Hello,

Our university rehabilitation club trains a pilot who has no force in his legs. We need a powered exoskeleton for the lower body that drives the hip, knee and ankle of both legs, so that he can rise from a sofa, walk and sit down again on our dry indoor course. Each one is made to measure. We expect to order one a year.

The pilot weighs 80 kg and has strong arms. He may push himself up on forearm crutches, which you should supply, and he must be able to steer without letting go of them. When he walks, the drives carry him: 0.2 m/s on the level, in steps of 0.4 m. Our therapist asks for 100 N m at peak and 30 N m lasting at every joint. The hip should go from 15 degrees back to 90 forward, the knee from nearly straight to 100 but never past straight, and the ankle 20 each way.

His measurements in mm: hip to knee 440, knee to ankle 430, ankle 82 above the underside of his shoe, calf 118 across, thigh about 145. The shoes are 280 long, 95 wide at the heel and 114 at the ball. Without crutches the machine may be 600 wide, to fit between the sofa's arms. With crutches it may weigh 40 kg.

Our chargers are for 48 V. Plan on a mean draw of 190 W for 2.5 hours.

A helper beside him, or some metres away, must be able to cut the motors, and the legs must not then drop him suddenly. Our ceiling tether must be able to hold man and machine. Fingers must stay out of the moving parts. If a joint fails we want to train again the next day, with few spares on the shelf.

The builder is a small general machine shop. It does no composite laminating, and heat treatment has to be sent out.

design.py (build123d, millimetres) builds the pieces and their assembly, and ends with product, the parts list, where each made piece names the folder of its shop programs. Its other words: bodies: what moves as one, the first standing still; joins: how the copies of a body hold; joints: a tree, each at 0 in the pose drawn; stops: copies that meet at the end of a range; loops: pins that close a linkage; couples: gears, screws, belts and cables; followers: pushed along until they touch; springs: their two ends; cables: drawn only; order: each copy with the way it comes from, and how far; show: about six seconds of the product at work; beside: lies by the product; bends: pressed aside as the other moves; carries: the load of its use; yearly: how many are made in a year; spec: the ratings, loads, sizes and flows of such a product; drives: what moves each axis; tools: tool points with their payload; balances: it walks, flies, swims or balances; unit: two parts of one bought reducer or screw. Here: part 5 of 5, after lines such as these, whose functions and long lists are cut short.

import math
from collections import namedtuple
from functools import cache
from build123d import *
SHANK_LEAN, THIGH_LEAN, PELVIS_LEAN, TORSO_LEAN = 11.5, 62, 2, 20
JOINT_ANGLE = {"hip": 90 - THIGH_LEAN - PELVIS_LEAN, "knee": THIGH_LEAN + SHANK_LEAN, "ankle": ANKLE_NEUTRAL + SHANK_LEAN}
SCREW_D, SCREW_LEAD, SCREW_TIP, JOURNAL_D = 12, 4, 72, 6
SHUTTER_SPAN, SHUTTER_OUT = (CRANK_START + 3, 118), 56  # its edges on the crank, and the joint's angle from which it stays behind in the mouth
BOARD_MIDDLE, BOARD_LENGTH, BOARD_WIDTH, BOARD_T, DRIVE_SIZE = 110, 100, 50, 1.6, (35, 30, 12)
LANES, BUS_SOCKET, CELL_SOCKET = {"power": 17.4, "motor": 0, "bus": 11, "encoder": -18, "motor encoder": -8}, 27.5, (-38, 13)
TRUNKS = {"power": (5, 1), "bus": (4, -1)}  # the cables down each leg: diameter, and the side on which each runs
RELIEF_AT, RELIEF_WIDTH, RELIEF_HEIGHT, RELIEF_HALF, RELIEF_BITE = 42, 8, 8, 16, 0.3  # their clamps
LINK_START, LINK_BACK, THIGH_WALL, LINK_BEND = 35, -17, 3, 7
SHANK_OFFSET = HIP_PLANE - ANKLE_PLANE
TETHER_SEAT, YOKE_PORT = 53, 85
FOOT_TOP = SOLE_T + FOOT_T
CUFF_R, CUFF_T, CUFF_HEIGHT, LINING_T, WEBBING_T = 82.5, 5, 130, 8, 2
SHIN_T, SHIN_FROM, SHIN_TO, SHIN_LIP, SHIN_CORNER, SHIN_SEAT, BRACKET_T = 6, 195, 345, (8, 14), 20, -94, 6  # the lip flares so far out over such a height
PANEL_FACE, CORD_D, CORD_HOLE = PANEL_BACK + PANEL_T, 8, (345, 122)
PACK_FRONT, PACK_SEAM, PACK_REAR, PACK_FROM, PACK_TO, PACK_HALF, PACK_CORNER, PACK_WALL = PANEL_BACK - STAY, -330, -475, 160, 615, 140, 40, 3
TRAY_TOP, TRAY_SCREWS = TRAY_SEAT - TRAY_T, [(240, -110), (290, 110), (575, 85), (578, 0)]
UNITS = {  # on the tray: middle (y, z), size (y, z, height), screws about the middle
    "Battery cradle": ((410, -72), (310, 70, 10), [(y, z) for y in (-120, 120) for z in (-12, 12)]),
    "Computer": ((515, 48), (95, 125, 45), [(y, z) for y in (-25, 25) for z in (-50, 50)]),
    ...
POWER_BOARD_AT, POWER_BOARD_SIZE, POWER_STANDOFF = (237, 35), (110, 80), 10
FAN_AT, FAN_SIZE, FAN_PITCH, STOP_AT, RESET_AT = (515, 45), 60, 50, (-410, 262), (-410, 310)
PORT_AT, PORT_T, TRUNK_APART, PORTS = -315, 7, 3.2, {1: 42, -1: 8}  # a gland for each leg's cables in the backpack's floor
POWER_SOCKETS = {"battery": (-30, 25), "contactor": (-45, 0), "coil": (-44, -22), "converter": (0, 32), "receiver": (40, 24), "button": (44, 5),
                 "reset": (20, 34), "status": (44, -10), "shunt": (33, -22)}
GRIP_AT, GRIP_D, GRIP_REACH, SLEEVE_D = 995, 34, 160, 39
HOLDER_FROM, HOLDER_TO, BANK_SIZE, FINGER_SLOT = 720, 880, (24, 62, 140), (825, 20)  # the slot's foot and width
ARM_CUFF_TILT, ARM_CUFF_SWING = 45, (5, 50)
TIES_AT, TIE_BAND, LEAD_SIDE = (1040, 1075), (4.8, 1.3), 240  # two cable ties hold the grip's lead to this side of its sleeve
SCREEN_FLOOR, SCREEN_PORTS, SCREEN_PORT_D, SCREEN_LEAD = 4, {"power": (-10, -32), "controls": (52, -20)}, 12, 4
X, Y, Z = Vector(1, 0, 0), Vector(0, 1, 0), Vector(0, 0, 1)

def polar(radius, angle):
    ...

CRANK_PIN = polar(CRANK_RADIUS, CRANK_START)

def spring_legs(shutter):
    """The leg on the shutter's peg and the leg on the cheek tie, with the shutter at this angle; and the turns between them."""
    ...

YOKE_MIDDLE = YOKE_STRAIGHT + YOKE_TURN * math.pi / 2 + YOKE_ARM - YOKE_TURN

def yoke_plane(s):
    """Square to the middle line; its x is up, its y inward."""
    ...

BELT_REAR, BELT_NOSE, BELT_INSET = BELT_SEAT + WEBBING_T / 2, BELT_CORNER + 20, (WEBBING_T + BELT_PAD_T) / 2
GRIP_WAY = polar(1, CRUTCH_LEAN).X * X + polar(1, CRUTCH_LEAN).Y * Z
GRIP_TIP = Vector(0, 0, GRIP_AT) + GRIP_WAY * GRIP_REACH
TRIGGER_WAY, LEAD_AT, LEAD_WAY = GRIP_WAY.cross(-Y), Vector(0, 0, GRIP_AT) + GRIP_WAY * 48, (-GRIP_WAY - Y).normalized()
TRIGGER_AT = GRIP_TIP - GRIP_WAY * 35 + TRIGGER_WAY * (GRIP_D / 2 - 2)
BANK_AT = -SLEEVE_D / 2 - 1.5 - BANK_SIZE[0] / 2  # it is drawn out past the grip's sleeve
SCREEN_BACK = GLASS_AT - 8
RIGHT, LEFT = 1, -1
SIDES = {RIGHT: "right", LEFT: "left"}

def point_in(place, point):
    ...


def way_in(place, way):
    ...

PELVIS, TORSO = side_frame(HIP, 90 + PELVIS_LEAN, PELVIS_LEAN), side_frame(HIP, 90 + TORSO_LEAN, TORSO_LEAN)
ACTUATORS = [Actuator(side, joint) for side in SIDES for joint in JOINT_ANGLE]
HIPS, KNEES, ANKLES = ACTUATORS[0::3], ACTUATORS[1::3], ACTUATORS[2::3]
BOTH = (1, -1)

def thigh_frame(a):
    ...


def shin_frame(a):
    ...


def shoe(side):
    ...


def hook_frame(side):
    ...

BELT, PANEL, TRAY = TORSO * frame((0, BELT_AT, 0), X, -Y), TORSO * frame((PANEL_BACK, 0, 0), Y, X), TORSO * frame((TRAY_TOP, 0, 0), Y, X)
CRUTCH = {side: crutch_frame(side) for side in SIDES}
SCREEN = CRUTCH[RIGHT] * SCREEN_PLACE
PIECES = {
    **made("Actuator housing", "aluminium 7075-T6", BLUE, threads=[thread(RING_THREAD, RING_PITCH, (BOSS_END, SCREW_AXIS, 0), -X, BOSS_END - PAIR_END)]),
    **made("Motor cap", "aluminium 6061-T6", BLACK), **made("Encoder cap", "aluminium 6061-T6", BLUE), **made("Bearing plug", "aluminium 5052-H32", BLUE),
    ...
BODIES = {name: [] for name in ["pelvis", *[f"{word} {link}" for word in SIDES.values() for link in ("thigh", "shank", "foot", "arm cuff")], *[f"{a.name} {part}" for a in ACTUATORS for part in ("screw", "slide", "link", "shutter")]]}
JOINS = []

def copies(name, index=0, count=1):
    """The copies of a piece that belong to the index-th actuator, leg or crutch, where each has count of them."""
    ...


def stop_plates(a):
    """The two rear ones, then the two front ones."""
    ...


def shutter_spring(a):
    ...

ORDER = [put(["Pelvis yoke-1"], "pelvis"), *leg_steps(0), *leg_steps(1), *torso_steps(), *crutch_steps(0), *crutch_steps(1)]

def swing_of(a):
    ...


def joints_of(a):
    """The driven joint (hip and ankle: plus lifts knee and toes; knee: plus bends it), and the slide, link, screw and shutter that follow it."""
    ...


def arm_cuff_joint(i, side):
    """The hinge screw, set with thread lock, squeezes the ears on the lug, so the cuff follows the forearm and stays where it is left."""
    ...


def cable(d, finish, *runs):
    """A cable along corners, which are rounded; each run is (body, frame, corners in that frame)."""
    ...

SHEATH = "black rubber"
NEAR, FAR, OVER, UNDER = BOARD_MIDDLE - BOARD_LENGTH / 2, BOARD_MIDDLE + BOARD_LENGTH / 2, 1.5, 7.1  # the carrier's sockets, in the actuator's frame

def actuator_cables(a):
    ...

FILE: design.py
def trunk_cables(i, kind):
    """From the backpack through the yoke to the hip, on to the knee, and down the shank to the ankle; each enters a carrier on its plus side and leaves on its minus side."""
    hip, knee, ankle = HIPS[i], KNEES[i], ANKLES[i]
    side, socket, (d, hand) = hip.side, LANES[kind], TRUNKS[kind]
    port, in_clamp, under_plate, bus = PORTS[side] - TRUNK_APART * hand, LINK_BACK + RELIEF_HEIGHT, LINK_BACK + 3.5, BOARD_MIDDLE + BUS_SOCKET
    lane = lambda a: a.hand * hand * LANES["bus"]
    along = lambda s: s if side == RIGHT else 2 * YOKE_MIDDLE - s
    in_yoke = lambda s, *point: ("pelvis", PELVIS * yoke_plane(along(s)).location, [point])
    source = [(POWER_BOARD_AT[0] - POWER_BOARD_SIZE[1] / 2, port, -14)] if kind == "power" else [(400, port, -26), (400, port, -58), (235, port, -58)]
    yoke = [in_yoke(YOKE_MIDDLE - YOKE_PORT, 6 * hand, -70, side * 16), *[in_yoke(s, 3.2 * hand, 3.2 * side * hand, 0) for s in (YOKE_MIDDLE - YOKE_PORT - 8, 205, 168, 138)]]
    beside = lambda a: 3.5 * a.hand * hand - 4 * a.outward
    round_hub = lambda a: (a.output, a.crank, [(-6, -18, lane(a) * 0.8), (-27, -4, beside(a)), (-50, -3.2, beside(a))])
    backward = lambda run: (*run[:2], run[2][::-1])

    def to_joint(a, z):
        """From the socket at z, back under the drive plate and through the clamp."""
        plug = [(FAR, OVER, z), (FAR + 32, OVER, z), (FAR + 32, under_plate, lane(a))] if kind == "power" else [(bus, OVER, z), (bus, under_plate, z)]
        return a.body, a.housing, [*plug, (RELIEF_AT + 22, under_plate, lane(a)), (RELIEF_AT + 9, in_clamp, lane(a)), (RELIEF_AT - 11, in_clamp, lane(a))]

    def jumper(a, z):
        return a.body, a.housing, [(FAR, OVER, z), (FAR + 20, OVER, z), (FAR + 46, -4, z * 0.85)] if kind == "power" else [(bus, OVER + 2, z), (bus, in_clamp + 1, z)]

    in_neck = side * SHANK_OFFSET - beside(knee)
    to_ankle = [(FAR + 46, in_clamp, lane(ankle)), (FAR + 18, OVER, socket), (FAR, OVER, socket)] if kind == "power" else [
        (FAR + 42, in_clamp, lane(ankle)), (FAR + 4, under_plate, socket), (bus, under_plate, socket), (bus, OVER, socket)]
    return [
        cable(d, SHEATH, ("pelvis", TRAY, [*source, (182, port, -9), (PACK_FROM - 10, port, PORT_AT - TRAY_TOP), (105 + 8 * hand, port, PORT_AT - TRAY_TOP)]), *yoke,
              ("pelvis", hip.crank, [(-104, 16, beside(hip)), (-80, -3.2, beside(hip))]), backward(round_hub(hip)), backward(to_joint(hip, socket))),
        cable(d, SHEATH, jumper(hip, -socket), backward(jumper(knee, socket))),
        cable(d, SHEATH, to_joint(knee, -socket), round_hub(knee),
              (ankle.body, ankle.housing, [(352, 4, in_neck), (318, -14 + 3 * hand, in_neck - 6 * side), (290, 22 + 5 * hand, side * 14 + lane(ankle) / 2), (250, in_clamp, lane(ankle)), *to_ankle]))]


def pack_cables():
    def socket(name, height=2):
        u, v = POWER_SOCKETS[name]
        return Vector(POWER_BOARD_AT[0] + v, POWER_BOARD_AT[1] + u, -POWER_STANDOFF - BOARD_T - height)

    def lid(name, x=0, y=0):
        return Vector(UNITS[name][0]) + Vector(x, y, -UNITS[name][1][2])

    def arch(d, finish, start, end, height):
        return cable(d, finish, ("pelvis", TRAY, [start, (start.X, start.Y, -height), (end.X, end.Y, -height), end]))

    def to_button(start, at):
        depth = at[0] - TRAY_TOP
        return cable(3, SHEATH, ("pelvis", TRAY, [start, (start.X, start.Y, depth), (at[1], -40, depth), (at[1], 47 - PACK_HALF, depth)]))

    feed, status, inputs = socket("battery"), socket("status"), lid("Computer", -40, 48)
    return [cable(7, SHEATH, ("pelvis", TRAY, [(272, -28, -68), (feed.X, feed.Y, -68), feed])),
            *[arch(4, "red plastic", socket("contactor") + X * 3.6 * s, lid("Contactor", 0, -10 * s), 88 + 6 * s) for s in BOTH],
            cable(2.5, SHEATH, ("pelvis", TRAY, [socket("coil"), socket("coil", 24), (213, -42, -35)])),
            arch(3, SHEATH, socket("converter"), lid("Converter", -20, 12), 46), arch(3, SHEATH, socket("receiver"), lid("Stop receiver", -20), 44),
            to_button(socket("button"), STOP_AT), to_button(socket("reset"), RESET_AT),
            cable(2.5, SHEATH, ("pelvis", TRAY, [status, status - Z * 30, (status.X, 112, -84), (inputs.X, inputs.Y, -84), inputs])),
            arch(4, "red plastic", socket("shunt"), lid("Shunt regulator", -30), 66), arch(3, SHEATH, lid("Computer", 40, -20), lid("Command radio", 0, -12), 60),
            arch(4, SHEATH, lid("Converter", 20, -28), lid("Computer", -40, -48), 72), arch(3, SHEATH, lid("Converter", 20, -4), lid("Logic fuse block", 0, 0), 48),
            arch(3, SHEATH, lid("Logic fuse block", 0, 16), lid("Bus junction", 12, -12), 40),
            arch(5, "blue plastic", lid("Bus junction", 12, 35), lid("Computer", -38, 32), 72),
            *[cable(1.2, finish, ("pelvis", TRAY, [lid("Computer", 40, 4 + s), lid("Computer", 40, 4 + s) - Z * 60, (FAN_AT[0] + 29.5, FAN_AT[1] + s, PACK_REAR + PACK_WALL + 15 - TRAY_TOP)]))
              for s, finish in zip(BOTH, ("red plastic", SHEATH))]]


def outer_cables():
    stick, trigger, tied = GRIP_TIP - GRIP_WAY * 17, TRIGGER_AT - TRIGGER_WAY * 10, polar((SLEEVE_D + SCREEN_LEAD) / 2, LEAD_SIDE)
    into = lambda port: ("pelvis", SCREEN, [(*SCREEN_PORTS[port], z) for z in (-52, SCREEN_BACK)])
    return [cable(1.2, SHEATH, ("pelvis", CRUTCH[RIGHT], [trigger, trigger - TRIGGER_WAY * 2.2 + GRIP_WAY * 3, stick + TRIGGER_WAY * 2.8])),
            cable(SCREEN_LEAD, "yellow plastic", ("pelvis", CRUTCH[RIGHT], [stick, LEAD_AT, LEAD_AT + LEAD_WAY * 48, (-5, -42, 880), (-62, -36, 890), *[tied + Z * z for z in (TIES_AT[0] - 25, TIES_AT[1] + 27)], (-42, -40, 1102), (-56, -40, 1048)]), into("controls")),
            cable(SCREEN_LEAD, "white plastic", ("pelvis", CRUTCH[RIGHT], [(BANK_AT, 0, HOLDER_FROM + 4 + BANK_SIZE[2]), (BANK_AT, 0, 930), (-45, -20, 1020), (-100, -40, 965), (-165, -54, 1000)]), into("power")),
            *[cable(CORD_D, "black fabric", ("pelvis", hook_frame(side), [(0, 0, 60), (0, 0, 137)]), ("pelvis", PANEL, [(CORD_HOLE[0], side * CORD_HOLE[1], z) for z in (40, -8)])) for side in SIDES]]


def stance(*legs):
    drawn = (THIGH_LEAN, JOINT_ANGLE["knee"], SHANK_LEAN)
    return {f"{word} {joint}": angle - zero for word, leg in zip(SIDES.values(), legs) for joint, angle, zero in zip(JOINT_ANGLE, leg, drawn)}


STANDING = (4, 8, 4)  # the knee keeps off its buffers, which it meets at 6 degrees
STEP = [(((-14, 22, -14), (17, 8, -9)), 0.5), (((24, 66, 16), STANDING), 0.7), (((22, 8, -6), (-10, 7, 17)), 0.6)]

product = {
    "name": "Powered lower-body exoskeleton",
    "yearly": 1,
    "pieces": PIECES,
    "bodies": BODIES,
    "joins": JOINS,
    "joints": [*[joint for a in ACTUATORS for joint in joints_of(a)], *[arm_cuff_joint(i, side) for i, side in enumerate(SIDES)]],
    "loops": [{"between": [f"{a.name} link", a.output], "at": point_in(a.crank, CRANK_PIN), "axis": way_in(a.housing, Z)} for a in ACTUATORS],
    "couples": [{"follows": f"{a.name} screw", "drive": f"{a.name} slide", "ratio": -360 / SCREW_LEAD, "between": copies("Ball screw", i) + copies("Ball nut", i), "unit": True} for i, a in enumerate(ACTUATORS)],
    "followers": [{"joint": f"{a.name} shutter", "between": copies("Shutter half", i) + copies("Joint guard", i), "toward": 1} for i, a in enumerate(ACTUATORS)],
    "springs": [{"copy": shutter_spring(a), "from": [f"{a.name} shutter", point_in(a.housing, spring_legs(a.shutter_angle)[2])],
                 "to": [a.body, point_in(a.housing, spring_legs(a.shutter_angle)[3])]} for a in ACTUATORS],
    # Toward both ends of every joint's range the nut block squeezes a pair of buffers, and at the end it meets the horns of their plates; all inside the housing.
    "bends": [[buffer, *copies("Nut block", i)] for i in range(len(ACTUATORS)) for buffer in copies("Stop buffer", i, 4)],
    "stops": [*[{"joint": a.name, "at": at, "between": copies("Nut block", i) + [plate]} for i, a in enumerate(ACTUATORS) for at, plate in zip(swing_of(a), stop_plates(a)[::2])],
              *[{"joint": f"{a.name} shutter", "at": SHUTTER_OUT - a.shutter_angle, "between": copies("Shutter half", i) + [stop_plates(a)[2]]} for i, a in enumerate(ACTUATORS)],
              *[{"joint": f"{word} arm cuff", "at": tilt - ARM_CUFF_TILT, "between": copies("Crutch arm cuff", i) + copies("Crutch cuff mount", i)} for i, word in enumerate(SIDES.values()) for tilt in ARM_CUFF_SWING]],
    # 0.7 and 2.1 N m at the motor, through a ratio of 63 at 85 per cent. The ratings hold in mid travel; at the ends the crank gives 62 N m
    # The pilot stands up with his arms, on the crutches; the drives alone carry him when he walks.
    "drives": [{"joint": a.name, "by": copies("Motor stator", i) + copies("Motor rotor", i), "rated": 33, "peak": 110, "speed": 515, "brake": False} for i, a in enumerate(ACTUATORS)],
    "balances": True,
    "beside": [name for names in BODIES.values() for name in names if name.startswith(("Crutch", "Screen", "Joystick", "Trigger", "Lead grommet"))],
    # 48 V battery rail, 4 A mean, 30 A fuse: battery, power board, contactor; from ahead of the contactor, fused 3 A, the converter and the stop chain.
    # Stop chain, 48 V 0.1 A: power board, wired button, radio receiver's contact, a self-holding relay, then precharge (a 33 ohm PTC, 1.5 A at first) and contactor coil.
    # The contactor closes only once the motor rail has come within 4 V of the battery, after about 0.45 s; if the rail stays down it stays open, and the PTC shuts the current off.
    # Either stop cuts both, and nothing restarts until the reset button is pressed. The relay's second contact tells the computer. The stop's transmitter is a helper's, and not drawn.
    # 48 V motor rail, a 15 A fuse a leg: power board, then a 5 mm cable to hip, knee and ankle carrier in turn. The drives limit a leg's supply current to 15 A;
    # 20 A is a phase's peak, at low speed. The shunt regulator takes the braking energy above 57 V, whether the contactor is shut or open.
    # 12 V logic rail, 8 A: converter to computer (which feeds the fan and the command radio) and, fused 2 A a leg, to the junction and in the 4 mm bus cable
    # on to each carrier, whose logic draws on the motor rail only if this one is lost; it returns by the power cable. The bus goes from each carrier's OUT socket to the next one's IN.
    # 5 V, 0.3 A, made on each carrier for its sensors. Each motor (20 A peak, 4 mm lead), its encoder (2 mm), the joint's encoder (1.5 mm)
    # and the load cell (2 mm) plug into the carrier of their own servo drive.
    # There are no brakes. Whenever a drive is off (a stop, a blown fuse, a dead battery) its carrier shorts the motor's phases, so the leg sinks slowly and the pilot takes his weight on the crutches.
    # Crutch, 5 V 1 A: power bank to its computer (white); joystick and trigger to its inputs (yellow); commands go by radio.
    # Two cords stay the back frame. Their knots, and the plugs on all leads, are not drawn
    "cables": [*pack_cables(), *[c for i in range(2) for kind in TRUNKS for c in trunk_cables(i, kind)], *[c for a in ACTUATORS for c in actuator_cables(a)], *outer_cables()],
    "order": ORDER,
    "show": [{"move": stance(STANDING, STANDING), "seconds": 1.6},
             *[{"move": stance(*legs[::way]), "seconds": seconds} for way in (1, -1) for legs, seconds in STEP],
             {"move": stance(STANDING, STANDING), "seconds": 0.6}],
    # An 80 kg pilot: trunk on the belt, thighs and shanks in their cuffs, feet on the plates.
    "tools": [{"on": "Waist belt-1", "at": point_in(BELT, (BELT_REAR, 0, 0)), "payload_kg": 54},
              *[{"on": f"Thigh cuff-{i + 1}", "at": point_in(thigh_frame(a), (0, CUFF_R, 0)), "payload_kg": 8} for i, a in enumerate(HIPS)],
              *[{"on": f"Shin shell-{i + 1}", "at": point_in(shin_frame(a), (0, 0, (SHIN_FROM + SHIN_TO) / 2)), "payload_kg": 3.8} for i, a in enumerate(ANKLES)],
              *[{"on": f"Foot plate-{i + 1}", "at": point_in(shoe(side), (50, 0, FOOT_TOP)), "payload_kg": 1.2} for i, side in enumerate(SIDES)]],
    "carries": [{"on": copies("Foot plate", 0, 2), "newtons": 785}],
    "spec": {"grams": 37000, "volts": 48, "watts": 190, "run_hours": 2.5},
}
